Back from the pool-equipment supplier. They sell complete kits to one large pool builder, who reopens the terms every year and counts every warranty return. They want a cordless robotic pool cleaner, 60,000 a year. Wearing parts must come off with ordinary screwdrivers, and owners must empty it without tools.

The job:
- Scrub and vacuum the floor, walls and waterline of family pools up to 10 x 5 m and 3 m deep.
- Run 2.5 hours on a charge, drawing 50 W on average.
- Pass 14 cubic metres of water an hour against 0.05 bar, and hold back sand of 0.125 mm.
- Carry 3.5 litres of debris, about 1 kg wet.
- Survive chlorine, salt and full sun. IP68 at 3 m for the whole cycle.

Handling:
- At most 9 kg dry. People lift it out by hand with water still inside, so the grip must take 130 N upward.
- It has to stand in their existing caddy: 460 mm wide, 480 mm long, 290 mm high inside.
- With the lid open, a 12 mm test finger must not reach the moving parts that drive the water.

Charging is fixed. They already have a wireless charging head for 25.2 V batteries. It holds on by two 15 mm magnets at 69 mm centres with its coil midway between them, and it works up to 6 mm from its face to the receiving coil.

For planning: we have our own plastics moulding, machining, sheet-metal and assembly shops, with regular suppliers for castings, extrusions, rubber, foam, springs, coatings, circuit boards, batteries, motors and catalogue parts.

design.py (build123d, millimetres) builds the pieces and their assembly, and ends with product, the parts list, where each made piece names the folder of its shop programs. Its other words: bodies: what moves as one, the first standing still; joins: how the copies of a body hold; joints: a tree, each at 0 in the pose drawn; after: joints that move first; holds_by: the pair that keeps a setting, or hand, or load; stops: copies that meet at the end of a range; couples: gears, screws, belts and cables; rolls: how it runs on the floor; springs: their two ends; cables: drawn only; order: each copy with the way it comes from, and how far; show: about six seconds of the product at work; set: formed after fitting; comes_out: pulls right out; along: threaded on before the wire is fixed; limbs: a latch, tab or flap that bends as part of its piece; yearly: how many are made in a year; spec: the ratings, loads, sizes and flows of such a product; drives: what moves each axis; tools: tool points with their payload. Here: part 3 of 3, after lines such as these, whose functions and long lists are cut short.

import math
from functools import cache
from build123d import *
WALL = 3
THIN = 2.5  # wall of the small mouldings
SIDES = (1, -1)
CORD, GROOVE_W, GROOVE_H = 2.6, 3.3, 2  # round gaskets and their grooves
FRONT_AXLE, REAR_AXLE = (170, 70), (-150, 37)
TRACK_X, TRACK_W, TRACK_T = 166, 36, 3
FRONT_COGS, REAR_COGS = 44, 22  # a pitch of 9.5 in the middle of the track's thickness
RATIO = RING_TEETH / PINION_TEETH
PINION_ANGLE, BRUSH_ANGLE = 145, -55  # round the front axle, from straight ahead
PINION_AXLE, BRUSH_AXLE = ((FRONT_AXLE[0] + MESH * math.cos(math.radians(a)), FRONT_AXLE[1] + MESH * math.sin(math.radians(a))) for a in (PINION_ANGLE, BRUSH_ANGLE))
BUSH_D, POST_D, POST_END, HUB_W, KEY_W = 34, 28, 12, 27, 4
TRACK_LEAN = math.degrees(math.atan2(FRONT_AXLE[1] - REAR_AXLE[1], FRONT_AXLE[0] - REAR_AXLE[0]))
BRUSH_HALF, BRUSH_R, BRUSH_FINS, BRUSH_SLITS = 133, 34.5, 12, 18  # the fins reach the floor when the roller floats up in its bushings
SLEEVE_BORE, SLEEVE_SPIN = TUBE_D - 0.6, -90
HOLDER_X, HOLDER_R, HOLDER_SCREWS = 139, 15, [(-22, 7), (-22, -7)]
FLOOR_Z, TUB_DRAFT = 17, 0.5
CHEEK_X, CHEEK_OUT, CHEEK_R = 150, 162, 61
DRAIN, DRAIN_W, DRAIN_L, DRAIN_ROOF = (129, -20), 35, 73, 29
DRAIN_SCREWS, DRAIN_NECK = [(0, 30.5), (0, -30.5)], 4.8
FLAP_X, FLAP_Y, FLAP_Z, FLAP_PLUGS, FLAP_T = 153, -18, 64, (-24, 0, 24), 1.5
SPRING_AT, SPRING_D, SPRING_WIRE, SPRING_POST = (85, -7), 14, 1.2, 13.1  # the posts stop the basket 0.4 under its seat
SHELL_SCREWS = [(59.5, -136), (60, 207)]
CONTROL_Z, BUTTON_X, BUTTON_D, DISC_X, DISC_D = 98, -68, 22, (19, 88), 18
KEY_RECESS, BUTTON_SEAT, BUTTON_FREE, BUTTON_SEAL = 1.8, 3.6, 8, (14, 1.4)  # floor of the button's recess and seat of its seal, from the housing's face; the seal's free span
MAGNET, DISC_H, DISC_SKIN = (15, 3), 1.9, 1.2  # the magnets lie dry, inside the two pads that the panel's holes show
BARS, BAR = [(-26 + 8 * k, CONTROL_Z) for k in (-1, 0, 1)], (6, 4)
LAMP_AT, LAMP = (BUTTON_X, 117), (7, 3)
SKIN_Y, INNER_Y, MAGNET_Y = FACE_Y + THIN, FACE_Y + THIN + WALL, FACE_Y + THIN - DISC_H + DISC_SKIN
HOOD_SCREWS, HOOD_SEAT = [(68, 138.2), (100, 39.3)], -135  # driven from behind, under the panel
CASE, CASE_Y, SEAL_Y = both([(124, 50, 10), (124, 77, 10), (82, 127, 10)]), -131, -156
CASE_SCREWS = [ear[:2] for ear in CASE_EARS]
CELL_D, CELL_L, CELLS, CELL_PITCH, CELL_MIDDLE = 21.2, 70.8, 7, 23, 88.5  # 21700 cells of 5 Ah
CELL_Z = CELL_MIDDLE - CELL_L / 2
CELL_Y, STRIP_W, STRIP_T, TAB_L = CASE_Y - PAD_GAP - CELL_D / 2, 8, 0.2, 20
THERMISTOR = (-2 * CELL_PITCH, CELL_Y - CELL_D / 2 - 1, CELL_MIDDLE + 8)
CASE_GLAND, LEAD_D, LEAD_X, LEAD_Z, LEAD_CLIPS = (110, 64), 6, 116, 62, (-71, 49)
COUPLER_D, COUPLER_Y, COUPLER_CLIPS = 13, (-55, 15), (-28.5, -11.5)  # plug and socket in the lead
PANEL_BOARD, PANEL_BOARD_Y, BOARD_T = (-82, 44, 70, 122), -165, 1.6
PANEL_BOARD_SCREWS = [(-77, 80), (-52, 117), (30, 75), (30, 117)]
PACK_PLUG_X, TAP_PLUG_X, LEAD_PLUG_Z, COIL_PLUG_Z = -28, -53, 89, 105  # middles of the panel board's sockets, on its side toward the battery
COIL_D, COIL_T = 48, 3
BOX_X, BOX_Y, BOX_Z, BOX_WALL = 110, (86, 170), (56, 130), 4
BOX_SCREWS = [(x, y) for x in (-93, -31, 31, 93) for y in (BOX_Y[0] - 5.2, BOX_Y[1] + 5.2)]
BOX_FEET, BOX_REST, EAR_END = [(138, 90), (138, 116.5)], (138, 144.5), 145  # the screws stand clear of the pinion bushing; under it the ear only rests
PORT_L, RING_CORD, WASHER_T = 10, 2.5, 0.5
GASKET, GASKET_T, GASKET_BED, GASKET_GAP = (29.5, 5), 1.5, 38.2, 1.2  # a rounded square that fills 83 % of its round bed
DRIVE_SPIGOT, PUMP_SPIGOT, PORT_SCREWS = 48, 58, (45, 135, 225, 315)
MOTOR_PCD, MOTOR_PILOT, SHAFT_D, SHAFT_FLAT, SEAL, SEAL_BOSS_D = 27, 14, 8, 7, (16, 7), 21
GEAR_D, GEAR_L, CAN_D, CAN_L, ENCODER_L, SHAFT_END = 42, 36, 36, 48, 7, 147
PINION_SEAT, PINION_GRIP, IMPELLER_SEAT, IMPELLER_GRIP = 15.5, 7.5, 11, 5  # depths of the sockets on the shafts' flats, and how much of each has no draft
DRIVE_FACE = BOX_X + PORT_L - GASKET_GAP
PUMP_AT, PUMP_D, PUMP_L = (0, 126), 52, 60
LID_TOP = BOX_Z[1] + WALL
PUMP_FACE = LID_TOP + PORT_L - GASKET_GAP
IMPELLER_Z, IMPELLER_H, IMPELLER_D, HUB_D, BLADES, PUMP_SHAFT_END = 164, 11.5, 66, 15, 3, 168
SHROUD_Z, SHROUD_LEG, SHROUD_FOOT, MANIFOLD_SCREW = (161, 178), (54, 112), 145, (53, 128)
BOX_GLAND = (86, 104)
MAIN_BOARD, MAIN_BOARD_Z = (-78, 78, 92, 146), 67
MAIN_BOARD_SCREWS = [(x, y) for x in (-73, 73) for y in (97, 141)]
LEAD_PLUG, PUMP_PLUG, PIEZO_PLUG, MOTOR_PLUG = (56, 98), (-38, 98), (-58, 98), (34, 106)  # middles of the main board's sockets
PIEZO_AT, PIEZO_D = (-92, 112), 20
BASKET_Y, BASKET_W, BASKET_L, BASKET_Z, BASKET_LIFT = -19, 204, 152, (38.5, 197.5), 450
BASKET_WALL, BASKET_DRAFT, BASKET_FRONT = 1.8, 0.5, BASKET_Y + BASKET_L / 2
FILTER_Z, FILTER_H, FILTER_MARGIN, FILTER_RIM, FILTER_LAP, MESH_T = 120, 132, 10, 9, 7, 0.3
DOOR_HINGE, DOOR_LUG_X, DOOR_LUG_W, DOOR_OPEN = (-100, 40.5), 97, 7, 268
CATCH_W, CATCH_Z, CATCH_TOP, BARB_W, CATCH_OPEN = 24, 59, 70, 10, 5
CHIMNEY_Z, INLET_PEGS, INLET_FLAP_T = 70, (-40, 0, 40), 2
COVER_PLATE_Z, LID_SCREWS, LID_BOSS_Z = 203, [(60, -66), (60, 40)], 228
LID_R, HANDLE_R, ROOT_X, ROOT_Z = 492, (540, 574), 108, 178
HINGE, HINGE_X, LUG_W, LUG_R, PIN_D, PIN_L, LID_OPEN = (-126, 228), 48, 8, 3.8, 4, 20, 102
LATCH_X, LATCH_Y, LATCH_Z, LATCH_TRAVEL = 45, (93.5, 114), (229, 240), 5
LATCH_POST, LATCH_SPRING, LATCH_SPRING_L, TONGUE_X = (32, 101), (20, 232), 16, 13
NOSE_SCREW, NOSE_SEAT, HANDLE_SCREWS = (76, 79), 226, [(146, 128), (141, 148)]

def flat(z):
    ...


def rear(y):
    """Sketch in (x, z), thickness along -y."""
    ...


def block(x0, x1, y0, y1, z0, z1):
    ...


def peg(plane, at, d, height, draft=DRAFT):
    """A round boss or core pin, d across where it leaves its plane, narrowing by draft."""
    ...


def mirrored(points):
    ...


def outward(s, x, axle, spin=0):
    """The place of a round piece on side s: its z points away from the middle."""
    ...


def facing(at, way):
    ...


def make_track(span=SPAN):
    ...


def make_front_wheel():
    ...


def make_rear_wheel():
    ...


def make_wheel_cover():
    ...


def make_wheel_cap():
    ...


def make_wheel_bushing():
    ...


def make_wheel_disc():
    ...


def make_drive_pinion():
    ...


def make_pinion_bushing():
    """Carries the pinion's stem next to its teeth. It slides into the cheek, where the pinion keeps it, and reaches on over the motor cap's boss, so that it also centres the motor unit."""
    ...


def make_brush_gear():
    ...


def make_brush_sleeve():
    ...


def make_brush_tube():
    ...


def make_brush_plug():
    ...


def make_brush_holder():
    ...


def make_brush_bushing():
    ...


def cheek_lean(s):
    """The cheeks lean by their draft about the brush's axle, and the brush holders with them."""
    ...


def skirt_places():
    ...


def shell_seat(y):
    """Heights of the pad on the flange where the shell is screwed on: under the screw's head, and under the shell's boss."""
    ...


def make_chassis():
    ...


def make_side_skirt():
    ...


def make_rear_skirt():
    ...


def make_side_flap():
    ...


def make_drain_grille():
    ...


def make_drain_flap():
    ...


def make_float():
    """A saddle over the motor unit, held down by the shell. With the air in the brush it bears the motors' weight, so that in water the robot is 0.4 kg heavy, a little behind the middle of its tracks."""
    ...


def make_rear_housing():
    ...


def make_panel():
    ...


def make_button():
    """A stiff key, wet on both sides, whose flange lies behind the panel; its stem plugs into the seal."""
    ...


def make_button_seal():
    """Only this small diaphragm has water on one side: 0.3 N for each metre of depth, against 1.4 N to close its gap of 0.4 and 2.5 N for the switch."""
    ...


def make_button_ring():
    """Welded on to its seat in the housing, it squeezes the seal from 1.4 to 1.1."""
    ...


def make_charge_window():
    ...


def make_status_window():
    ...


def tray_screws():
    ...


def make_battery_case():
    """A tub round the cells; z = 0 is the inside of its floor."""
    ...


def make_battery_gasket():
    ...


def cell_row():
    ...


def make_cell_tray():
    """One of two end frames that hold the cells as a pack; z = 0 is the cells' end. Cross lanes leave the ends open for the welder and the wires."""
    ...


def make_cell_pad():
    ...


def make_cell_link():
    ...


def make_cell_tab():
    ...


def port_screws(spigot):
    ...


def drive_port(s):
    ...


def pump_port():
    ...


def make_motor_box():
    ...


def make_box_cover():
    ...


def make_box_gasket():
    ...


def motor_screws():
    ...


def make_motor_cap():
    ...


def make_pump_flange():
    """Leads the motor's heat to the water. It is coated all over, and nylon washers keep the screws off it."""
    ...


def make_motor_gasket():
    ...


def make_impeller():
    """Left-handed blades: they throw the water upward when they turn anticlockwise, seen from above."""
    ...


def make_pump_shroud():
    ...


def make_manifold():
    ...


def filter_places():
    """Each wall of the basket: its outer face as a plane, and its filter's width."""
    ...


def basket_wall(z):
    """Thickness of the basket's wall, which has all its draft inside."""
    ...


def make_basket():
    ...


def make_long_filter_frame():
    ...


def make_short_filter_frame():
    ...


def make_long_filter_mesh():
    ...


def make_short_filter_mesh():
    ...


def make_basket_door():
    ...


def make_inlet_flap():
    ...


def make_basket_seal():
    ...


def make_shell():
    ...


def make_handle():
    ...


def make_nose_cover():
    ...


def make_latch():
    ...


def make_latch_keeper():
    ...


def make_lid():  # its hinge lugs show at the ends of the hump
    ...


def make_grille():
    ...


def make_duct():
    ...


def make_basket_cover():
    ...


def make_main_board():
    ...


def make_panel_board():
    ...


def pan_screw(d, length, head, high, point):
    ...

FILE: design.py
def make_tapping_screw(d, length):
    return pan_screw(d, length, *{2.9: (5.5, 2.41), 3.5: (6.6, 2.9), 4.2: (8, 3.49)}[d], True)


def make_machine_screw(length):
    return pan_screw(3, length, 5.6, 2.4, False)


def make_round(d, length, bore=0):
    with BuildPart() as part:
        with BuildSketch():
            Circle(d / 2)
            if bore:
                Circle(bore / 2, mode=Mode.SUBTRACT)
        extrude(amount=length)
    return part.part


def make_thermistor():
    with BuildPart() as bead:
        Box(3, 2, 4, align=(Align.CENTER, Align.CENTER, Align.MIN))
        fillet(bead.edges(), 0.5)
    return bead.part


def make_o_ring(bore):
    with BuildPart() as o_ring:
        Torus((bore + RING_CORD) / 2, RING_CORD / 2)
    return o_ring.part


def make_shaft_seal():
    (d, width), r = SEAL, SHAFT_D / 2
    with BuildPart() as seal:
        with BuildSketch(Plane.XZ):
            Polygon((r + 0.6, 0), (d / 2, 0), (d / 2, width), (d / 2 - 1.2, width), (d / 2 - 1.2, 1.4), (r + 1.2, 1.4), (r + 1.6, width - 1.5), (r + 0.6, width - 1.5), (r, width - 2.4), (r, width - 3), align=None)
        revolve(axis=Axis.Z)
    return seal.part


def motor_front(d, length):
    """A motor's body behind its mounting face, z = 0."""
    with BuildPart() as body:
        Cylinder(d / 2, length, align=(Align.CENTER, Align.CENTER, Align.MAX))
        chamfer(body.edges().filter_by(GeomType.CIRCLE), 0.6)
        Cylinder(MOTOR_PILOT / 2, 2.5, align=(Align.CENTER, Align.CENTER, Align.MIN))
        Cylinder(SHAFT_D / 2 + 0.05, 24, mode=Mode.SUBTRACT)
        with Locations(*motor_screws()):
            Cylinder(1.5, 14, mode=Mode.SUBTRACT)
    return body.part


def make_gear_motor():
    with BuildPart() as motor:
        add(motor_front(GEAR_D, GEAR_L))
        add(peg(flat(-GEAR_L), (0, 0), CAN_D, -CAN_L, 0))
        add(peg(flat(-GEAR_L - CAN_L), (0, 0), CAN_D - 4, -ENCODER_L, 0))  # Hall encoder under its cap
    return motor.part


def make_pump_motor():
    with BuildPart() as motor:
        add(motor_front(PUMP_D, PUMP_L - 12))
        add(peg(flat(12 - PUMP_L), (0, 0), PUMP_D - 3, -12, 0))  # driver under its cap
    return motor.part


def make_motor_shaft(length, seat):
    with BuildPart() as shaft:
        add(peg(flat(-12), (0, 0), SHAFT_D, length + 12, 0))
        chamfer(shaft.edges().group_by(Axis.Z)[-1], 0.4)
        add([block(SHAFT_FLAT - SHAFT_D / 2, SHAFT_D, -SHAFT_D, SHAFT_D, length - seat - 0.5, length), peg(flat(length), (0, 0), 3, -8, 0)], mode=Mode.SUBTRACT)
    return shaft.part


def make_lead_coupler():
    r, length = COUPLER_D / 2, COUPLER_Y[1] - COUPLER_Y[0]
    half = [(0, 0), (4.5, 0), (r, 12), (r, length / 2 - 7), (r + 1, length / 2 - 6)]
    with BuildPart() as coupler:
        with BuildSketch(Plane.XZ):
            Polygon(*half, *((u, length - z) for u, z in half[::-1]), align=None)
        revolve(axis=Axis.Z)
    return coupler.part


def make_gland():
    with BuildPart() as gland:
        with BuildSketch(Plane.XZ):
            Polygon((3.1, -8), (6, -8), (6, 5.5), (8.4, 5.5), (8.4, 16), (6, 22), (3.1, 22), align=None)
        revolve(axis=Axis.Z)
        add(make_gland_nut(3.5, 15))
    return gland.part


def make_gland_nut(height=4, af=15):
    with BuildPart() as nut:
        with BuildSketch():
            RegularPolygon(af / 2, 6, major_radius=False)
            Circle(6, mode=Mode.SUBTRACT)
        extrude(amount=height)
    return nut.part


# ======== Places

UP, DOWN, AHEAD, ASTERN = (0, 0, 1), (0, 0, -1), (0, 1, 0), (0, -1, 0)
PINION_SPIN, BRUSH_SPIN = (a + (TRACK_LEAN - a) * RATIO for a in (PINION_ANGLE, BRUSH_ANGLE))
HOME = Location()


def on_rear(at, y):
    return Location(rear(y)) * Pos(*at)


def middle(sizes):
    return (sizes[0] + sizes[1]) / 2, (sizes[2] + sizes[3]) / 2


WHEELS = [outward(s, TRACK_X, axle) for axle in (FRONT_AXLE, REAR_AXLE) for s in SIDES]
CAPS = [place * Pos(0, 0, PORT_L) for place in (drive_port(1), drive_port(-1), pump_port())]
CAP_SPIGOTS = (DRIVE_SPIGOT, DRIVE_SPIGOT, PUMP_SPIGOT)
HOLDERS = [cheek_lean(s) * outward(s, HOLDER_X, BRUSH_AXLE) for s in SIDES]
DRAINS = [Pos(*at, FLOOR_Z) for at in mirrored([DRAIN])]
GLANDS = [facing((CASE_GLAND[0], CASE_Y + WALL, CASE_GLAND[1]), AHEAD), Pos(*BOX_GLAND, LID_TOP)]
FILTERS = [Location(wall) * Pos(0, 0, -basket_wall(FILTER_Z)) * Rot(-BASKET_DRAFT, 0, 0) for wall, _ in filter_places()]
CELL_ENDS = (CELL_Z + CELL_L, CELL_Z - STRIP_T)
CAP_SEATS = (WALL, WALL, WALL + WASHER_T)
KEEPER_Z = LATCH_Z[0] - THIN - 0.2
SCREWS = {
    "Wheel screw": [place * Pos(0, 0, POST_END + THIN) for place in WHEELS],
    "Unit screw": [Pos(*at, BOX_Z[0] + 2.95) for at in mirrored(BOX_FEET)],
    "Shell screw": [facing((x, y, shell_seat(y)[0]), DOWN) for x, y in mirrored(SHELL_SCREWS)],
    "Housing screw": [on_rear(at, HOOD_SEAT - THIN) for at in mirrored(HOOD_SCREWS)],
    "Handle screw": [facing((*at, ROOT_Z - WALL), DOWN) for at in mirrored(HANDLE_SCREWS)],
    "Brush screw": [outward(1, HOLDER_X + THIN, BRUSH_AXLE)],
    "Holder screw": [place * Pos(*at, CHEEK_X + WALL - HOLDER_X) for place in HOLDERS for at in HOLDER_SCREWS],
    "Drain screw": [place * Pos(*at, DRAIN_ROOF + WALL - FLOOR_Z) for place in DRAINS for at in DRAIN_SCREWS],
    "Cap screw": [place * Pos(*at, z) for place, spigot, z in zip(CAPS, CAP_SPIGOTS, CAP_SEATS) for at in port_screws(spigot)],
    "Box screw": [Pos(*at, LID_TOP) for at in BOX_SCREWS],
    "Pump screw": [Pos(*at, SHROUD_FOOT + THIN) for at in mirrored([SHROUD_LEG])] + [Pos(*at, SHROUD_Z[1] + THIN) for at in mirrored([MANIFOLD_SCREW])],
    "Battery screw": [facing((x, SEAL_Y + WALL, z), AHEAD) for x, z in mirrored(CASE_SCREWS)],
    "Tray screw": [on_rear(at, CELL_Y - THIN) for at in tray_screws()],
    "Latch screw": [facing((*at, KEEPER_Z - 2), DOWN) for at in mirrored([LATCH_POST])],
    "Nose screw": [Pos(*at, NOSE_SEAT + THIN) for at in mirrored([NOSE_SCREW])],
    "Lid screw": [facing((*at, LID_BOSS_Z - 2 * THIN), DOWN) for at in mirrored(LID_SCREWS)],
    "Board screw": [Pos(*at, MAIN_BOARD_Z + BOARD_T) for at in MAIN_BOARD_SCREWS] + [facing((x, PANEL_BOARD_Y + BOARD_T, z), AHEAD) for x, z in PANEL_BOARD_SCREWS],
    "Motor screw": [place * Pos(*at, z) for place, z in zip(CAPS, CAP_SEATS) for at in motor_screws()],
    "Shaft screw": [outward(s, SHAFT_END + THIN, PINION_AXLE) for s in SIDES] + [Pos(*PUMP_AT, PUMP_SHAFT_END + THIN)],
}
SCREW_SIZES = {
    (4.2, 32): ["Unit screw"],
    (4.2, 16): ["Wheel screw"],
    (3.5, 16): ["Shell screw"],
    (3.5, 13): ["Housing screw", "Handle screw", "Brush screw"],
    (2.9, 13): ["Lid screw"],
    (2.9, 9.5): ["Holder screw", "Drain screw", "Cap screw", "Box screw", "Pump screw", "Battery screw", "Tray screw", "Latch screw", "Nose screw"],
    (2.9, 8): ["Board screw"],
}
MACHINE_SCREWS = {"Motor screw": 10, "Shaft screw": 8}


def copies(places, piece):
    return [place * piece for place in places]


def screws(name):
    size = next((size for size, names in SCREW_SIZES.items() if name in names), None)
    return copies(SCREWS[name], make_tapping_screw(*size) if size else make_machine_screw(MACHINE_SCREWS[name]))

if __name__ == "__main__":
    assembly = Compound(children=[
        HOME * make_chassis(),  # Chassis-1
        HOME * make_shell(),  # Shell-1
        HOME * make_handle(),  # Handle-1
        HOME * make_nose_cover(),  # Nose cover-1
        HOME * make_latch(),  # Latch-1
        Pos(0, LATCH_POST[1], KEEPER_Z) * make_latch_keeper(),  # Latch keeper-1
        *copies([facing((x, LATCH_Y[0] + THIN, z), AHEAD) for x, z in mirrored([LATCH_SPRING])], make_round(5, LATCH_SPRING_L, 4)),  # Latch spring
        HOME * make_lid(),  # Lid-1
        HOME * make_grille(),  # Outlet grille-1
        HOME * make_duct(),  # Outlet duct-1
        HOME * make_basket_cover(),  # Basket cover-1
        *copies([outward(s, HINGE_X + LUG_W + 0.5 - PIN_L, HINGE) for s in SIDES], make_round(PIN_D, PIN_L)),  # Hinge pin
        HOME * make_rear_housing(),  # Rear housing-1
        HOME * make_panel(),  # Rear panel-1
        on_rear((BUTTON_X, CONTROL_Z), SKIN_Y) * make_button(),  # Button-1
        on_rear((BUTTON_X, CONTROL_Z), SKIN_Y + BUTTON_SEAT) * make_button_seal(),  # Button seal-1
        on_rear((BUTTON_X, CONTROL_Z), SKIN_Y + BUTTON_SEAT) * make_button_ring(),  # Button ring-1
        on_rear(BARS[1], INNER_Y) * make_charge_window(),  # Charge window-1
        on_rear(LAMP_AT, INNER_Y) * make_status_window(),  # Status window-1
        *copies([on_rear((x, CONTROL_Z), MAGNET_Y + MAGNET[1]) for x in DISC_X], make_round(*MAGNET)),  # Charging magnet
        on_rear((sum(DISC_X) / 2, CONTROL_Z), INNER_Y + COIL_T) * make_round(COIL_D, COIL_T, 16),  # Receiver coil-1
        on_rear(middle(PANEL_BOARD), PANEL_BOARD_Y + BOARD_T) * make_panel_board(),  # Panel board-1
        on_rear((0, 0), CASE_Y) * make_battery_case(),  # Battery case-1
        on_rear((0, 0), SEAL_Y) * make_battery_gasket(),  # Battery gasket-1
        on_rear((0, CELL_MIDDLE), CASE_Y) * make_cell_pad(),  # Cell pad-1
        *copies([Pos(0, CELL_Y, CELL_Z), Pos(0, CELL_Y, CELL_Z + CELL_L) * Rot(0, 180, 0)], make_cell_tray()),  # Cell tray
        *copies([Pos(x, CELL_Y, CELL_Z) for x in cell_row()], make_round(CELL_D, CELL_L)),  # Cell
        *copies([Pos(x + CELL_PITCH / 2, CELL_Y, CELL_ENDS[k % 2]) for k, x in enumerate(cell_row()[:-1])], make_cell_link()),  # Cell link
        *copies([Location((s * cell_row()[-1], CELL_Y + (STRIP_W - TAB_L) / 2, z), 90) for s, z in zip(SIDES, CELL_ENDS)], make_cell_tab()),  # Cell tab
        Pos(*THERMISTOR) * make_thermistor(),  # Thermistor-1
        Pos(*PIEZO_AT, BOX_Z[0] + BOX_WALL) * make_round(PIEZO_D, 0.5),  # Clicker pickup-1
        facing((LEAD_X, COUPLER_Y[0], LEAD_Z), AHEAD) * make_lead_coupler(),  # Lead coupler-1
        *copies(GLANDS, make_gland()),  # Cable gland
        *copies([place * Pos(0, 0, -WALL - 4) for place in GLANDS], make_gland_nut()),  # Gland nut
        *copies([outward(s, TRACK_X, FRONT_AXLE, TRACK_LEAN) for s in SIDES], make_track()),  # Track
        *copies([outward(s, TRACK_X, FRONT_AXLE, TRACK_LEAN) for s in SIDES], make_front_wheel()),  # Front wheel
        *copies([outward(s, TRACK_X, REAR_AXLE, TRACK_LEAN + 180 / REAR_COGS) for s in SIDES], make_rear_wheel()),  # Rear wheel
        *copies(WHEELS[:2], make_wheel_cover()),  # Wheel cover
        *copies(WHEELS[2:], make_wheel_cap()),  # Wheel cap
        *copies(WHEELS, make_wheel_bushing()),  # Wheel bushing
        *copies(WHEELS, make_wheel_disc()),  # Wheel disc
        *copies([outward(s, TRACK_X, PINION_AXLE, PINION_SPIN) for s in SIDES], make_drive_pinion()),  # Drive pinion
        *copies([outward(s, TRACK_X, PINION_AXLE) for s in SIDES], make_pinion_bushing()),  # Pinion bushing
        outward(1, TRACK_X, BRUSH_AXLE, BRUSH_SPIN) * make_brush_gear(),  # Brush gear-1
        outward(1, 0, BRUSH_AXLE, SLEEVE_SPIN) * make_brush_sleeve(),  # Brush sleeve-1
        outward(1, 0, BRUSH_AXLE, SLEEVE_SPIN) * make_brush_tube(),  # Brush tube-1
        *copies([outward(s, BRUSH_HALF, BRUSH_AXLE, BRUSH_SPIN) for s in SIDES], make_brush_plug()),  # Brush plug
        *copies(HOLDERS, make_brush_holder()),  # Brush holder
        *copies(HOLDERS, make_brush_bushing()),  # Brush bushing
        *copies(skirt_places()[:2], make_side_skirt()),  # Side skirt
        skirt_places()[2] * make_rear_skirt(),  # Rear skirt-1
        *copies([Location(Plane((s * FLAP_X, FLAP_Y, FLAP_Z), x_dir=(0, -s, 0), z_dir=(-s, 0, 0))) for s in SIDES], make_side_flap()),  # Side flap
        *copies(DRAINS, make_drain_grille()),  # Drain grille
        *copies([place * Pos(0, 0, DRAIN_ROOF - FLOOR_Z - FLAP_T) for place in DRAINS], make_drain_flap()),  # Drain flap
        HOME * make_float(),  # Float-1
        HOME * make_motor_box(),  # Motor box-1
        HOME * make_box_cover(),  # Motor box cover-1
        Pos(0, 0, BOX_Z[1] - GROOVE_H) * make_box_gasket(),  # Motor box gasket-1
        Pos(*middle(MAIN_BOARD), MAIN_BOARD_Z) * make_main_board(),  # Main board-1
        *copies(CAPS[:2], make_motor_cap()),  # Motor cap
        CAPS[2] * make_pump_flange(),  # Pump flange-1
        *copies([CAPS[2] * Pos(*at, WALL) for at in motor_screws() + port_screws(PUMP_SPIGOT)], make_round(7, WASHER_T, 3.2)),  # Flange washer
        *copies([place * Pos(0, 0, -GASKET_T) for place in CAPS], make_motor_gasket()),  # Motor gasket
        *copies([place * Pos(0, 0, WALL) for place in CAPS], make_shaft_seal()),  # Shaft seal
        *copies([place * Pos(0, 0, 1.8 - PORT_L) for place in CAPS[:2]], make_o_ring(DRIVE_SPIGOT)),  # Cap O-ring
        CAPS[2] * Pos(0, 0, 1.8 - PORT_L) * make_o_ring(PUMP_SPIGOT),  # Flange O-ring-1
        *copies([outward(s, DRIVE_FACE, PINION_AXLE) for s in SIDES], make_gear_motor()),  # Gear motor
        *copies([outward(s, DRIVE_FACE, PINION_AXLE, PINION_SPIN) for s in SIDES], make_motor_shaft(SHAFT_END - DRIVE_FACE, PINION_SEAT)),  # Gear motor shaft
        CAPS[2] * Pos(0, 0, -GASKET_GAP) * make_pump_motor(),  # Pump motor-1
        Pos(*PUMP_AT, PUMP_FACE) * make_motor_shaft(PUMP_SHAFT_END - PUMP_FACE, IMPELLER_SEAT),  # Pump motor shaft-1
        Pos(*PUMP_AT, IMPELLER_Z) * make_impeller(),  # Impeller-1
        HOME * make_pump_shroud(),  # Pump shroud-1
        HOME * make_manifold(),  # Manifold-1
        HOME * make_basket(),  # Basket-1
        HOME * make_basket_door(),  # Basket door-1
        *copies([outward(s, DOOR_LUG_X + DOOR_LUG_W + 0.5 - PIN_L, DOOR_HINGE) for s in SIDES], make_round(PIN_D, PIN_L)),  # Door pin
        Pos(0, 0, CHIMNEY_Z) * make_inlet_flap(),  # Inlet flap-1
        Pos(0, 0, BASKET_Z[1]) * make_basket_seal(),  # Basket seal-1
        *copies(FILTERS[:2], make_long_filter_frame()),  # Long filter frame
        *copies(FILTERS[:2], make_long_filter_mesh()),  # Long filter mesh
        *copies(FILTERS[2:], make_short_filter_frame()),  # Short filter frame
        *copies(FILTERS[2:], make_short_filter_mesh()),  # Short filter mesh
        *copies([Pos(*at, FLOOR_Z + WALL) for at in mirrored([SPRING_AT])], make_round(SPRING_D, BASKET_Z[0] - THIN - FLOOR_Z - WALL, SPRING_D - 2 * SPRING_WIRE)),  # Basket spring
        *screws("Wheel screw"),  # Wheel screw
        *screws("Unit screw"),  # Unit screw
        *screws("Shell screw"),  # Shell screw
        *screws("Housing screw"),  # Housing screw
        *screws("Handle screw"),  # Handle screw
        *screws("Brush screw"),  # Brush screw
        *screws("Holder screw"),  # Holder screw
        *screws("Drain screw"),  # Drain screw
        *screws("Cap screw"),  # Cap screw
        *screws("Box screw"),  # Box screw
        *screws("Pump screw"),  # Pump screw
        *screws("Battery screw"),  # Battery screw
        *screws("Tray screw"),  # Tray screw
        *screws("Latch screw"),  # Latch screw
        *screws("Nose screw"),  # Nose screw
        *screws("Lid screw"),  # Lid screw
        *screws("Board screw"),  # Board screw
        *screws("Motor screw"),  # Motor screw
        *screws("Shaft screw"),  # Shaft screw
    ])


# ======== Product

NAVY, TURQUOISE, GREY, DARK, WHITE, BLACK = "#1b1c2c plastic", "#35d0cc plastic", "#4a4c52 rubber", "#35363d plastic", "white plastic", "black plastic"
MADE = {
    "Chassis": ("ASA", NAVY), "Shell": ("ASA", NAVY), "Handle": ("ASA", NAVY), "Nose cover": ("ASA", NAVY), "Rear housing": ("ASA", NAVY),
    "Lid": ("PC", "#45484f plastic"),
    "Outlet grille": ("ASA", TURQUOISE), "Outlet duct": ("ABS", TURQUOISE), "Basket cover": ("ABS", DARK),
    "Latch": ("acetal (POM)", TURQUOISE), "Latch keeper": ("acetal (POM)", WHITE), "Latch spring": ("stainless steel 304", "steel"),
    "Rear panel": ("ASA", TURQUOISE), "Button": ("ASA", "#9a9a9e plastic"), "Button seal": ("silicone", "white rubber"), "Button ring": ("ASA", NAVY), "Charge window": ("PC", "#3dffb0 plastic"), "Status window": ("PC", "#19a8f0 plastic"),
    "Panel board": ("FR4", "green"), "Main board": ("FR4", "green"), "Battery case": ("PBT-GF30", BLACK), "Battery gasket": ("silicone", "red rubber"),
    "Cell tray": ("ABS V0", WHITE), "Cell pad": ("foam", "black"), "Cell link": ("nickel silver", "nickel"), "Cell tab": ("nickel silver", "nickel"),
    "Track": ("TPU", GREY), "Front wheel": ("acetal (POM)", DARK), "Rear wheel": ("acetal (POM)", DARK), "Wheel cover": ("ASA", DARK), "Wheel cap": ("ASA", DARK),
    "Wheel bushing": ("HDPE", WHITE), "Wheel disc": ("acetal (POM)", WHITE), "Drive pinion": ("acetal (POM)", WHITE), "Pinion bushing": ("HDPE", WHITE), "Brush gear": ("acetal (POM)", WHITE),
    "Brush sleeve": ("TPE", "#66707c rubber"), "Brush tube": ("PVC", WHITE), "Brush plug": ("ABS", "#66707c plastic"), "Brush holder": ("ABS", NAVY), "Brush bushing": ("acetal (POM)", WHITE),
    "Side skirt": ("TPE", "black rubber"), "Rear skirt": ("TPE", "black rubber"), "Side flap": ("rubber EPDM", GREY), "Drain grille": ("PP", "#8d8fa0 plastic"), "Drain flap": ("rubber EPDM", "black rubber"), "Float": ("foam", "white"),
    "Motor box": ("PBT-GF30", BLACK), "Motor box cover": ("PBT-GF30", BLACK), "Motor box gasket": ("silicone", "red rubber"), "Motor cap": ("PBT-GF30", BLACK), "Pump flange": ("aluminium A380", "grey paint"), "Motor gasket": ("silicone", "red rubber"),
    "Impeller": ("PP-GF30", "#e8dcae plastic"), "Pump shroud": ("ABS", BLACK), "Manifold": ("ABS", TURQUOISE),
    "Basket": ("PP", "#d9dadc plastic"), "Basket door": ("PP", "#d9dadc plastic"), "Inlet flap": ("silicone", "white rubber"), "Basket seal": ("TPE", GREY),
    "Long filter frame": ("PP", BLACK), "Short filter frame": ("PP", BLACK), "Basket spring": ("stainless steel 304", "steel"),
}
STAINLESS = {"material": "stainless steel 316", "finish": "steel"}
GEAR_MOTOR = "planetary gear motor 42 mm, 24 V, 110 rpm, 0.9 N m, Hall encoder, long stainless shaft"
PUMP_MOTOR = "brushless pump motor 52 mm with driver, 24 V 35 W, 2600 rpm, 0.13 N m"
MOTOR_THREADS = [{"male": False, "d": 3, "pitch": 0.5, "from": [*at, 0], "to": [*at, -7]} for at in motor_screws()]


def shaft_thread(length):
    return [{"male": False, "d": 3, "pitch": 0.5, "from": [0, 0, length], "to": [0, 0, length - 8]}]


BOUGHT = {
    "Gear motor": {"bought": GEAR_MOTOR, "material": "steel", "finish": "zinc steel", "grams": 520, "threads": MOTOR_THREADS},
    "Gear motor shaft": {"bought": GEAR_MOTOR, **STAINLESS, "grams": 15, "threads": shaft_thread(SHAFT_END - DRIVE_FACE)},
    "Pump motor": {"bought": PUMP_MOTOR, "material": "steel", "finish": "blackened steel", "grams": 600, "threads": MOTOR_THREADS},
    "Pump motor shaft": {"bought": PUMP_MOTOR, **STAINLESS, "grams": 14, "threads": shaft_thread(PUMP_SHAFT_END - PUMP_FACE)},
    "Shaft seal": {"bought": "rotary shaft seal 8 x 16 x 7, type A, FKM", "material": "rubber FKM", "finish": "black rubber", "grams": 3},
    "Cap O-ring": {"bought": f"ORING {DRIVE_SPIGOT}x{RING_CORD}", "material": "rubber EPDM"},
    "Flange O-ring": {"bought": f"ORING {PUMP_SPIGOT}x{RING_CORD}", "material": "rubber EPDM"},
    "Cable gland": {"bought": "lead-through M12 x 1.5 with moulded-in seal, for a 6 mm lead, nylon, IP68", "material": "PA6", "finish": BLACK, "grams": 4, "threads": [{"male": True, "d": 12, "pitch": 1.5, "from": [0, 0, 0], "to": [0, 0, -8]}]},
    "Lead coupler": {"bought": "in-line plug and socket with a screw ring, 6 poles, 5 A, IP68, moulded on a 6 mm lead", "material": "PVC", "finish": BLACK, "grams": 18},
    "Gland nut": {"bought": "locknut M12 x 1.5, nylon", "material": "PA6", "finish": BLACK, "grams": 1, "threads": [{"male": False, "d": 12, "pitch": 1.5, "from": [0, 0, 0], "to": [0, 0, 4]}]},
    "Cell": {"bought": "lithium-ion cell 21700, 3.6 V 5 Ah, sleeved, with an insulating ring at its plus end", "material": "steel", "finish": "#3a7fd0 plastic", "grams": 70},
    "Thermistor": {"bought": "NTC thermistor 10k, epoxy bead, for the pack's protection", "material": "bakelite", "finish": BLACK, "grams": 0.2},
    "Clicker pickup": {"bought": "piezo disc 20 mm", "material": "brass", "finish": "brass", "grams": 1},
    "Receiver coil": {"bought": "wireless power receiver coil 48 mm on ferrite, litz wire, 40 W", "material": "copper", "finish": "copper", "grams": 28},
    "Charging magnet": {"bought": f"MAGNET {MAGNET[0]}x{MAGNET[1]}", "finish": "nickel"},
    "Flange washer": {"bought": "NYLON M3"},
    **{name: {"bought": f"pin {PIN_D} x {PIN_L}, knurled over half its length", **STAINLESS, "grams": 2} for name in ("Hinge pin", "Door pin")},
    "Long filter mesh": {"bought": "woven PP filter mesh 100 micron, cut to size", "material": "PP", "finish": WHITE, "grams": 3},
    "Short filter mesh": {"bought": "woven PP filter mesh 50 micron, cut to size", "material": "PP", "finish": WHITE, "grams": 2},
    **{name: {"bought": f"TAPPING {d}x{length}", **STAINLESS} for (d, length), names in SCREW_SIZES.items() for name in names},
    **{name: {"bought": f"ISO7045 M3x{length}", **STAINLESS} for name, length in MACHINE_SCREWS.items()},  # with a locking patch on the thread
}
RIGHT, LEFT = (1, 0, 0), (-1, 0, 0)
HANDS = ((1, "right", RIGHT), (2, "left", LEFT))
FILTER_NAMES = [(size, n) for size in ("Long", "Short") for n in (1, 2)]


def named(name, *numbers):
    return [f"{name}-{n}" for n in numbers or range(1, len(SCREWS[name]) + 1)]


def put(names, way=None, travel=30, **more):
    return {"put": [names] if isinstance(names, str) else names, **({"from": way, "travel": travel} if way else {}), **more}


def motor_steps(n, motor, cap, o_ring, way, *washers):
    """A motor on its cap, built aside."""
    back = [-v for v in way]
    return [put(cap), put(f"Shaft seal-{n}", way), put(f"Motor gasket-{n}", back), put(motor, back, 60), *washers, put(named("Motor screw", *range(4 * n - 3, 4 * n + 1)), way), put(o_ring, back, 120)]


def hinge(name, at, axis=RIGHT, **more):
    return {"name": name, "type": "hinge", "on": "frame", "moves": name, "at": at, "axis": axis, **more}


def wire(d, colour, *points):
    return {"d": d, "finish": f"{colour} rubber", "through": [["frame", list(at), list(way)] for at, way in points]}


def service_loop(x, high, pin, lane):
    """From x behind the cells, along the trough under the panel board and into the pin at x = pin: long enough to be plugged in with the case swung open. lane keeps the wires apart."""
    z, edge, turn = 56 + lane, PANEL_BOARD[2], max(x, LOOP_X)
    if high:
        run = [((turn, -158, edge + 6), DOWN), ((turn - 14, -161, z + 2), LEFT)]
    elif x < LOOP_X:
        run = [((x + 8, -159, z - 2), (1, 0, 0.4)), ((turn - 3, -156.5, z), RIGHT), ((turn + 2.8, -161.8, z), ASTERN), ((turn - 3, -167, z), LEFT)]
    else:
        run = [((x - 8, -161, z), LEFT)]
    return [*run, ((pin + 10, -162, z + 2), LEFT), ((pin, PLUG_Y, edge), UP), ((pin, PLUG_Y, edge + 5), UP)]


def cell_wire(d, colour, x, y, end, pin, lane):
    """From y on a strip at the cells' upper (0) or lower (1) end; it lies on the strip's outer face inside the tray's lane, and on its inner face beyond the tray."""
    z = CELL_ENDS[end] + STRIP_T / 2 + (d + STRIP_T) * (0.5 - end) * (1 if y == CELL_Y else -1)
    start = [((x, y, z), ASTERN), ((x, CELL_Y - CELL_D / 2 - 1, z), ASTERN), *[((x, -159.5, z - 7), DOWN)] * (1 - end)] if y == CELL_Y else [((x, y, z), (1, 0, 0.5) if end else DOWN)]
    return wire(d, colour, *start, *service_loop(x, not end, pin, lane))


def motor_wire(s):
    x, y = s * MOTOR_PLUG[0], MOTOR_PLUG[1]
    return wire(3, "black", ((x, PINION_AXLE[0] - CAN_D / 2 + 2, PINION_AXLE[1]), ASTERN), ((x, y, PINION_AXLE[1] - 12), DOWN), ((x, y, PLUG_Z), DOWN))


PLUG_Y, PLUG_Z, LOOP_X = PANEL_BOARD_Y + BOARD_T + 3.2, MAIN_BOARD_Z + BOARD_T + 7, 20
PACK_LEAD = [
    ((PANEL_BOARD[1] - 3, PLUG_Y, LEAD_PLUG_Z), RIGHT), ((76, -163, 96), RIGHT), ((CASE_GLAND[0] - 10, -161, CASE_GLAND[1] + 15), (0.55, 0.25, -0.8)), ((CASE_GLAND[0], CASE_Y - 6, CASE_GLAND[1]), AHEAD), ((CASE_GLAND[0], CASE_Y + 26, CASE_GLAND[1]), AHEAD),
    ((LEAD_X, LEAD_CLIPS[0] - 3, LEAD_Z), AHEAD), ((LEAD_X, COUPLER_Y[0], LEAD_Z), AHEAD)]
UNIT_LEAD = [
    ((LEAD_X, COUPLER_Y[1], LEAD_Z), AHEAD), ((LEAD_X, LEAD_CLIPS[1] + 2, LEAD_Z), AHEAD), ((LEAD_X, 75, LEAD_Z + 26), UP), ((LEAD_X + 4, 75, 158), UP), ((LEAD_X - 13, 89.5, 181), (-1, 0.85, 0)),
    ((*BOX_GLAND, LID_TOP + 23), DOWN), ((*BOX_GLAND, LID_TOP - 9), DOWN)]
# Service loops along the box's rear wall: both leads are plugged in with the cover laid beside the box
UNIT_CORES = [UNIT_LEAD[-1], ((71, 101, 109), LEFT), ((20, 94.5, 114), LEFT), ((-8, 94, 115), LEFT), ((-23, 94, 100), DOWN), ((-8, 94, 85), RIGHT), ((41, 97, 91), RIGHT), ((*LEAD_PLUG, PLUG_Z), DOWN)]
PUMP_LEAD = [((-17, PUMP_AT[1] - 17.6, PUMP_FACE - PUMP_L + 8), (-1, -1, 0)), ((-32, 102, 93), LEFT), ((-82, 102, 98), LEFT), ((-94, 100, 110), UP), ((-82, 97, 122), RIGHT), ((-52, 97, 118), RIGHT), ((*PUMP_PLUG, 102), DOWN), ((*PUMP_PLUG, PLUG_Z), DOWN)]


product = {
    "name": "Cordless robotic pool cleaner",
    "yearly": 60000,
    "pieces": {**{name: {"folder": name.lower().replace(" ", "_"), "material": material, "finish": finish, **({"set": True} if name == "Track" else {})} for name, (material, finish) in MADE.items()}, **BOUGHT},
    "bodies": {
        "frame": ["Chassis-1"],
        **{f"{hand} wheel": [f"Front wheel-{n}", f"Wheel cover-{n}"] for n, hand, _ in HANDS},
        **{f"{hand} idler": [f"Rear wheel-{n}", f"Wheel cap-{n}"] for n, hand, _ in HANDS},
        **{f"{hand} pinion": [f"Drive pinion-{n}", f"Gear motor shaft-{n}", f"Shaft screw-{n}"] for n, hand, _ in HANDS},
        "brush": ["Brush tube-1", "Brush sleeve-1", "Brush plug-1", "Brush plug-2", "Brush gear-1", "Brush screw-1"],
        "impeller": ["Impeller-1", "Pump motor shaft-1", "Shaft screw-3"],
        "lid": ["Lid-1", "Outlet grille-1", "Outlet duct-1", "Basket cover-1", *named("Lid screw")],
        "latch": ["Latch-1", "Latch keeper-1", *named("Latch screw")],
        "door": ["Basket door-1", "Inlet flap-1"],
        "basket": ["Basket-1", "Basket seal-1", *named("Door pin", 1, 2), *(f"{size} filter {part}-{n}" for size, n in FILTER_NAMES for part in ("frame", "mesh"))],
    },
    "joins": [
        *([f"{a}-{n}", f"{b}-{n}", how] for n in (1, 2) for a, b, how in (
            ("Wheel cover", "Front wheel", "snap"), ("Wheel cap", "Rear wheel", "snap"),
            ("Long filter mesh", "Long filter frame", "weld"), ("Short filter mesh", "Short filter frame", "weld"), ("Shaft seal", "Motor cap", "press"), ("Cap O-ring", "Motor cap", "press"))),
        *([f"{a}-{n}", f"{b}-1", how] for n in (1, 2) for a, b, how in (
            ("Brush plug", "Brush tube", "glue"), ("Side skirt", "Chassis", "snap"), ("Side flap", "Chassis", "snap"), ("Basket spring", "Chassis", "press"),
            ("Hinge pin", "Shell", "press"), ("Charging magnet", "Rear housing", "glue"), ("Door pin", "Basket", "press"), ("Long filter frame", "Basket", "snap"), ("Short filter frame", "Basket", "snap"))),
        ["Shaft seal-3", "Pump flange-1", "press"], ["Flange O-ring-1", "Pump flange-1", "press"], ["Brush sleeve-1", "Brush tube-1", "press"], ["Rear skirt-1", "Chassis-1", "snap"], ["Lead coupler-1", "Chassis-1", "snap"], ["Outlet grille-1", "Lid-1", "snap"],
        ["Rear panel-1", "Rear housing-1", "snap"], ["Button-1", "Button seal-1", "press"], ["Button ring-1", "Rear housing-1", "weld"], ["Charge window-1", "Rear housing-1", "glue"], ["Status window-1", "Rear housing-1", "glue"], ["Receiver coil-1", "Rear housing-1", "glue"],
        ["Cell pad-1", "Battery case-1", "glue"], ["Thermistor-1", "Cell-2", "glue"], ["Clicker pickup-1", "Motor box-1", "glue"], ["Inlet flap-1", "Basket door-1", "snap"], ["Basket seal-1", "Basket-1", "press"],
        *([f"Cell link-{n}", f"Cell-{n + k}", "weld"] for n in range(1, CELLS) for k in (0, 1)), ["Cell tab-1", f"Cell-{CELLS}", "weld"], ["Cell tab-2", "Cell-1", "weld"],
    ],
    "joints": [
        *(hinge(f"{hand} {part}", [way[0] * (TRACK_X + HUB_W / 2), *axle]) for _, hand, way in HANDS for part, axle in (("wheel", FRONT_AXLE), ("idler", REAR_AXLE))),
        *(hinge(f"{hand} pinion", [way[0] * DRIVE_FACE, *PINION_AXLE]) for _, hand, way in HANDS),
        hinge("brush", [0, *BRUSH_AXLE]),
        hinge("impeller", [*PUMP_AT, PUMP_FACE], UP),
        {"name": "latch", "type": "slide", "on": "frame", "moves": "latch", "at": [0, LATCH_POST[1], LATCH_Z[0]], "axis": AHEAD, "range": [0, LATCH_TRAVEL]},
        hinge("lid", [0, *HINGE], range=[0, LID_OPEN], after={"latch": LATCH_TRAVEL}, holds_by="hand"),
        {"name": "basket", "type": "slide", "on": "frame", "moves": "basket", "at": [0, BASKET_Y, BASKET_Z[0]], "axis": UP, "range": [0, BASKET_LIFT], "after": {"latch": LATCH_TRAVEL, "lid": LID_OPEN}, "comes_out": True, "holds_by": "hand"},
        hinge("door", [0, *DOOR_HINGE], LEFT, on="basket", range=[0, DOOR_OPEN], after={"latch": LATCH_TRAVEL, "lid": LID_OPEN, "basket": BASKET_LIFT, "catch": CATCH_OPEN}, holds_by=["Basket door-1", "Basket-1"]),
    ],
    "limbs": [{"name": "catch", "of": "Basket door-1", "box": [[-CATCH_W / 2 - 0.3, BASKET_FRONT + 0.4, BASKET_Z[0]], [CATCH_W / 2 + 0.3, BASKET_FRONT + 6, CATCH_TOP + 1]], "at": [0, BASKET_FRONT + 3.5, BASKET_Z[0]], "axis": LEFT, "range": [0, CATCH_OPEN]}],
    "stops": [{"joint": "latch", "at": at, "between": ["Latch-1", "Nose cover-1"]} for at in (0, LATCH_TRAVEL)] + [{"joint": "lid", "at": LID_OPEN, "between": ["Lid-1", "Shell-1"]}, *({"joint": "door", "at": at, "between": ["Basket door-1", "Basket-1"]} for at in (0, DOOR_OPEN))],
    "couples": [
        *({"follows": f"{hand} pinion", "drive": f"{hand} wheel", "ratio": RATIO, "between": [f"Drive pinion-{n}", f"Front wheel-{n}"]} for n, hand, _ in HANDS),
        *({"follows": f"{hand} idler", "drive": f"{hand} wheel", "between": [f"Rear wheel-{n}", f"Front wheel-{n}"], "belt": f"Track-{n}"} for n, hand, _ in HANDS),
        {"follows": "brush", "drive": "right wheel", "ratio": RATIO, "between": ["Brush gear-1", "Front wheel-1"]},
    ],
    "springs": [{"copy": f"Latch spring-{n}", "from": ["latch", [x, LATCH_Y[0] + THIN, z]], "to": ["frame", [x, LATCH_Y[0] + THIN + LATCH_SPRING_L, z]]} for n, (x, z) in enumerate(mirrored([LATCH_SPRING]), 1)],
    "rolls": {"along": AHEAD, "wheels": [[f"{hand} wheel", f"Front wheel-{n}"] for n, hand, _ in HANDS]},  # the wheels run on their tracks, and these on the floor
    # 0.9 N m and 110 rpm through 12:56 at 0.85 give 3.5 N m and 140 degrees a second at each wheel
    "drives": [
        *({"joint": f"{hand} wheel", "by": [f"Gear motor-{n}", f"Gear motor shaft-{n}"], "rated": 3.5, "peak": 5, "speed": 140} for n, hand, _ in HANDS),
        {"joint": "impeller", "by": ["Pump motor-1", "Pump motor shaft-1"], "rated": 0.13, "peak": 0.2, "speed": 15600},
    ],
    "tools": [{"on": "Basket-1", "at": [0, BASKET_Y, FILTER_Z], "payload_kg": 1}],
    # Rails: pack of 7 cells, 25.2 V (29.4 V full), 2 A on average, 3 A with all drives at their rating and 4.5 A at peak, through the 6.3 A fuse and the protection switches of the panel board;
    # 3.3 V, 20 mA on the panel board (linear regulator); 3.3 V, 0.5 A on the main board (step-down converter); charge 29.4 V, 1.5 A from the receiver coil, through the panel board's bridge, charge regulator and charge switch.
    # Cells: two wires from each pole to panel J1; six taps and the thermistor to panel J3 and the BQ76930. Receiver coil: two litz wires to panel J4.
    # Button and lights: on the panel board, at its ATtiny, which opens the discharge switch and so cuts all three drives.
    # Panel J2 to main J1: the six-core lead (two plus, two minus, serial link by optocouplers) through both glands, with a coupler beside the basket.
    # Right and left gear motor: a DRV8871 each, limited to 1.06 A; their Hall encoders go to the ESP32; six-core leads to main J3 and J4.
    # Pump motor: its own driver, 1.6 A and 2.4 A at peak, with speed demand and tachometer; four-core lead to main J5. Clicker pickup: two wires to main J6.
    "cables": [
        wire(LEAD_D, "black", *PACK_LEAD), wire(LEAD_D, "black", *UNIT_LEAD), motor_wire(1), motor_wire(-1),
        wire(4, "black", *UNIT_CORES), wire(3, "black", *PUMP_LEAD),
        *(wire(1, colour, ((PIEZO_AT[0], PIEZO_AT[1] - 4 - 3 * s, BOX_Z[0] + BOX_WALL + 0.5), UP), ((PIEZO_PLUG[0] - 14, PIEZO_PLUG[1] + 4 - s, PLUG_Z + 10), (1, -0.3, 0)), ((PIEZO_PLUG[0] + s, PIEZO_PLUG[1], PLUG_Z), DOWN)) for s, colour in zip(SIDES, ("black", "red"))),
        *(wire(1.4, "white", ((sum(DISC_X) / 2 + 16, INNER_Y + COIL_T + 0.7, COIL_PLUG_Z + 1.25 * s), LEFT), *(((PANEL_BOARD[1] + x, PLUG_Y, COIL_PLUG_Z + 1.25 * s), LEFT) for x in (4, -4))) for s in SIDES),
        *(cell_wire(1.6, colour, s * (cell_row()[-1] + 2 - 4 * k), CELL_Y + STRIP_W / 2 - TAB_L + 1.5, end, PACK_PLUG_X - s * (1.25 + 2.5 * k), 2 + 2 * k) for end, (s, colour) in enumerate(zip(SIDES, ("red", "black"))) for k in (0, 1)),
        *(cell_wire(1, "white", x, CELL_Y, k % 2, TAP_PLUG_X - 7 + 2 * k, 0.5 * k) for k, x in enumerate(cell_row()[:-1])),
        wire(1, "yellow", (THERMISTOR, DOWN), *service_loop(THERMISTOR[0], True, TAP_PLUG_X + 6, 3)),
    ],
    "order": [
        *({"group": f"{hand} drive", "steps": motor_steps(n, [f"Gear motor-{n}", f"Gear motor shaft-{n}"], f"Motor cap-{n}", f"Cap O-ring-{n}", way)} for n, hand, way in HANDS),
        {"group": "pump drive", "steps": motor_steps(3, ["Pump motor-1", "Pump motor shaft-1"], "Pump flange-1", "Flange O-ring-1", UP, put(named("Flange washer", 1, 2, 3, 4), UP))},
        {"group": "pump", "steps": [put("Motor box cover-1"), put("Cable gland-2", UP), put("Gland nut-2", DOWN), put("@pump drive", UP, 80), put(named("Flange washer", 5, 6, 7, 8), UP), put(named("Cap screw", 9, 10, 11, 12), UP), put("Impeller-1", UP), put("Shaft screw-3", UP)]},
        {"group": "motor unit", "steps": [
            put("Motor box-1"), put("Clicker pickup-1", UP, 80), put("Main board-1", UP, 80), put(named("Board screw", 1, 2, 3, 4), UP, 80),
            *(step for n, hand, way in HANDS for step in (put(f"@{hand} drive", way, 125), put(named("Cap screw", *range(4 * n - 3, 4 * n + 1)), way))),
            put("Motor box gasket-1", UP), put("@pump", UP, 70), put(named("Box screw"), UP),
            put("Pump shroud-1", UP, 50), put(named("Pump screw", 1, 2), UP, 50), put("Manifold-1", UP, 50), put(named("Pump screw", 3, 4), UP)]},
        {"group": "pack", "steps": [
            put("Cell tray-1"), put(named("Cell", *range(1, CELLS + 1)), UP), put("Cell tray-2", UP),
            *(put([*named("Cell link", *range(n, CELLS, 2)), f"Cell tab-{n}"], way) for n, way in ((1, UP), (2, DOWN))), put("Thermistor-1", ASTERN)]},

        {"group": "battery", "steps": [
            put("Battery case-1"), put("Cable gland-1", AHEAD), put("Gland nut-1", ASTERN), put("Cell pad-1", ASTERN), put("@pack", ASTERN, 40), put(named("Tray screw"), ASTERN), put("Battery gasket-1", ASTERN)]},
        {"group": "rear module", "steps": [
            put("Rear housing-1"), put(["Button seal-1", "Charge window-1", "Status window-1", "Receiver coil-1", *named("Charging magnet", 1, 2)], AHEAD, 100), put("Button ring-1", AHEAD, 100), put("Button-1", ASTERN),
            put("Panel board-1", AHEAD, 90), put(named("Board screw", 5, 6, 7, 8), AHEAD, 90), put("@battery", AHEAD, 80), put(named("Battery screw"), AHEAD, 60)]},
        {"group": "nose", "steps": [put("Nose cover-1"), put(named("Latch spring", 1, 2), UP), put("Latch-1", UP), put("Latch keeper-1", DOWN, 50), put(named("Latch screw"), DOWN, 50)]},
        {"group": "top", "steps": [put("Shell-1"), put("Handle-1", UP, 70), put(named("Handle screw"), DOWN, 70)]},
        *({"group": f"{hand} holder", "steps": [put(f"Brush holder-{n}"), put(f"Brush bushing-{n}", way)]} for n, hand, way in HANDS),
        {"group": "brush", "steps": [put("Brush tube-1"), put("Brush sleeve-1", RIGHT, 280), *(step for n, hand, way in HANDS for step in (put(f"Brush plug-{n}", way), put(f"@{hand} holder", way)))]},
        *({"group": f"{size} filter {n}", "steps": [put(f"{size} filter frame-{n}"), put(f"{size} filter mesh-{n}", list(-wall.z_dir))]} for (size, n), (wall, _) in zip(FILTER_NAMES, filter_places())),
        {"group": "door", "steps": [put("Basket door-1"), put("Inlet flap-1", UP)]},
        {"group": "basket", "steps": [
            put("Basket-1"), *(put(f"@{size} filter {n}", path=[list(wall.z_dir * -7), [0, 0, -160]]) for (size, n), (wall, _) in zip(FILTER_NAMES, filter_places())),
            put("@door", DOWN, 50), *(put(f"Door pin-{n}", way) for n, _, way in HANDS), put("Basket seal-1", UP)]},
        {"group": "lid", "steps": [put("Lid-1"), put("Outlet grille-1", UP), put("Outlet duct-1", DOWN, 60), put("Basket cover-1", DOWN, 50), put(named("Lid screw"), DOWN, 50)]},
        put("Chassis-1"), put(named("Side skirt", 1, 2), DOWN), put("Rear skirt-1", DOWN), put(named("Drain flap", 1, 2), DOWN), put(named("Drain grille", 1, 2), DOWN), put(named("Drain screw"), UP, 150),
        *(put(f"Side flap-{n}", way) for n, _, way in HANDS), put(named("Basket spring", 1, 2), UP, 160),
        put("@motor unit", UP, 130), *(put(f"Pinion bushing-{n}", way, 50) for n, _, way in HANDS), put(named("Unit screw"), UP, 130), put("Float-1", UP, 110), put("@top", UP, 130), put(named("Shell screw"), DOWN, 40),
        put("@nose", path=[[0, 0, 6], [0, -36, 22], [0, 0, 70]]), put(named("Nose screw"), UP),
        put("@rear module", ASTERN, 110), put(named("Housing screw"), ASTERN, 60), put("Rear panel-1", ASTERN), put("Lead coupler-1", path=[[0, 0, 10], [-20, 0, 0], [0, 0, 180]]), put("@brush", [0, 0.6, -0.8], 90),
        *(step for n, _, way in HANDS for step in (
            put(named("Holder screw", 2 * n - 1, 2 * n), way), put(f"Drive pinion-{n}", way, 60), put(f"Shaft screw-{n}", way, 50), *[put("Brush gear-1", way, 50), put("Brush screw-1", way, 60)] * (n == 1),
            put(named("Wheel bushing", n, n + 2), way, 40), put([f"Front wheel-{n}", f"Rear wheel-{n}"], way, 50), put(named("Wheel disc", n, n + 2), way), put(named("Wheel screw", n, n + 2), way, 50),
            put(f"Track-{n}", in_place="wound"), put([f"Wheel cover-{n}", f"Wheel cap-{n}"], way))),
        put("@basket", UP, 220), put("@lid", UP, 70, aside={name: [0, LATCH_TRAVEL, 0] for name in ("Latch-1", "Latch keeper-1", *named("Latch screw"))}), *(put(f"Hinge pin-{n}", way) for n, _, way in HANDS),
    ],
    "show": [
        {"move": {"roll": 350, "impeller": 2160}, "seconds": 2, "steady": True},
        {"move": {"latch": LATCH_TRAVEL}, "seconds": 0.3}, {"move": {"lid": LID_OPEN}, "seconds": 0.7}, {"move": {"basket": 230}, "seconds": 0.7},
        {"move": {"catch": CATCH_OPEN}, "seconds": 0.2}, {"move": {"door": 60}, "seconds": 0.4}, {"move": {"door": 0}, "seconds": 0.4}, {"move": {"catch": 0}, "seconds": 0.1},
        {"move": {"basket": 0}, "seconds": 0.6}, {"move": {"lid": 0}, "seconds": 0.6}, {"move": {"latch": 0}, "seconds": 0.3},
    ],
    "spec": {
        "grams": 8100, "size": [410, None, None], "volts": 25.2, "watts": 50, "ip": 68, "run_hours": 2.5,
        "loads": [{"on": "Handle-1", "newtons": 130, "way": UP}],  # lifted out of the pool with water in it
        # 14 cubic metres an hour: slot, flap, mesh, impeller, manifold, duct, grille; only the way from the impeller on is listed
        "flows": [{"of": "water", "bar": 0.05, "in": [PUMP_AT[0] + 24, PUMP_AT[1], SHROUD_Z[0] - 2], "out": [0, -60, 236], "bore": 16}],
    },
}
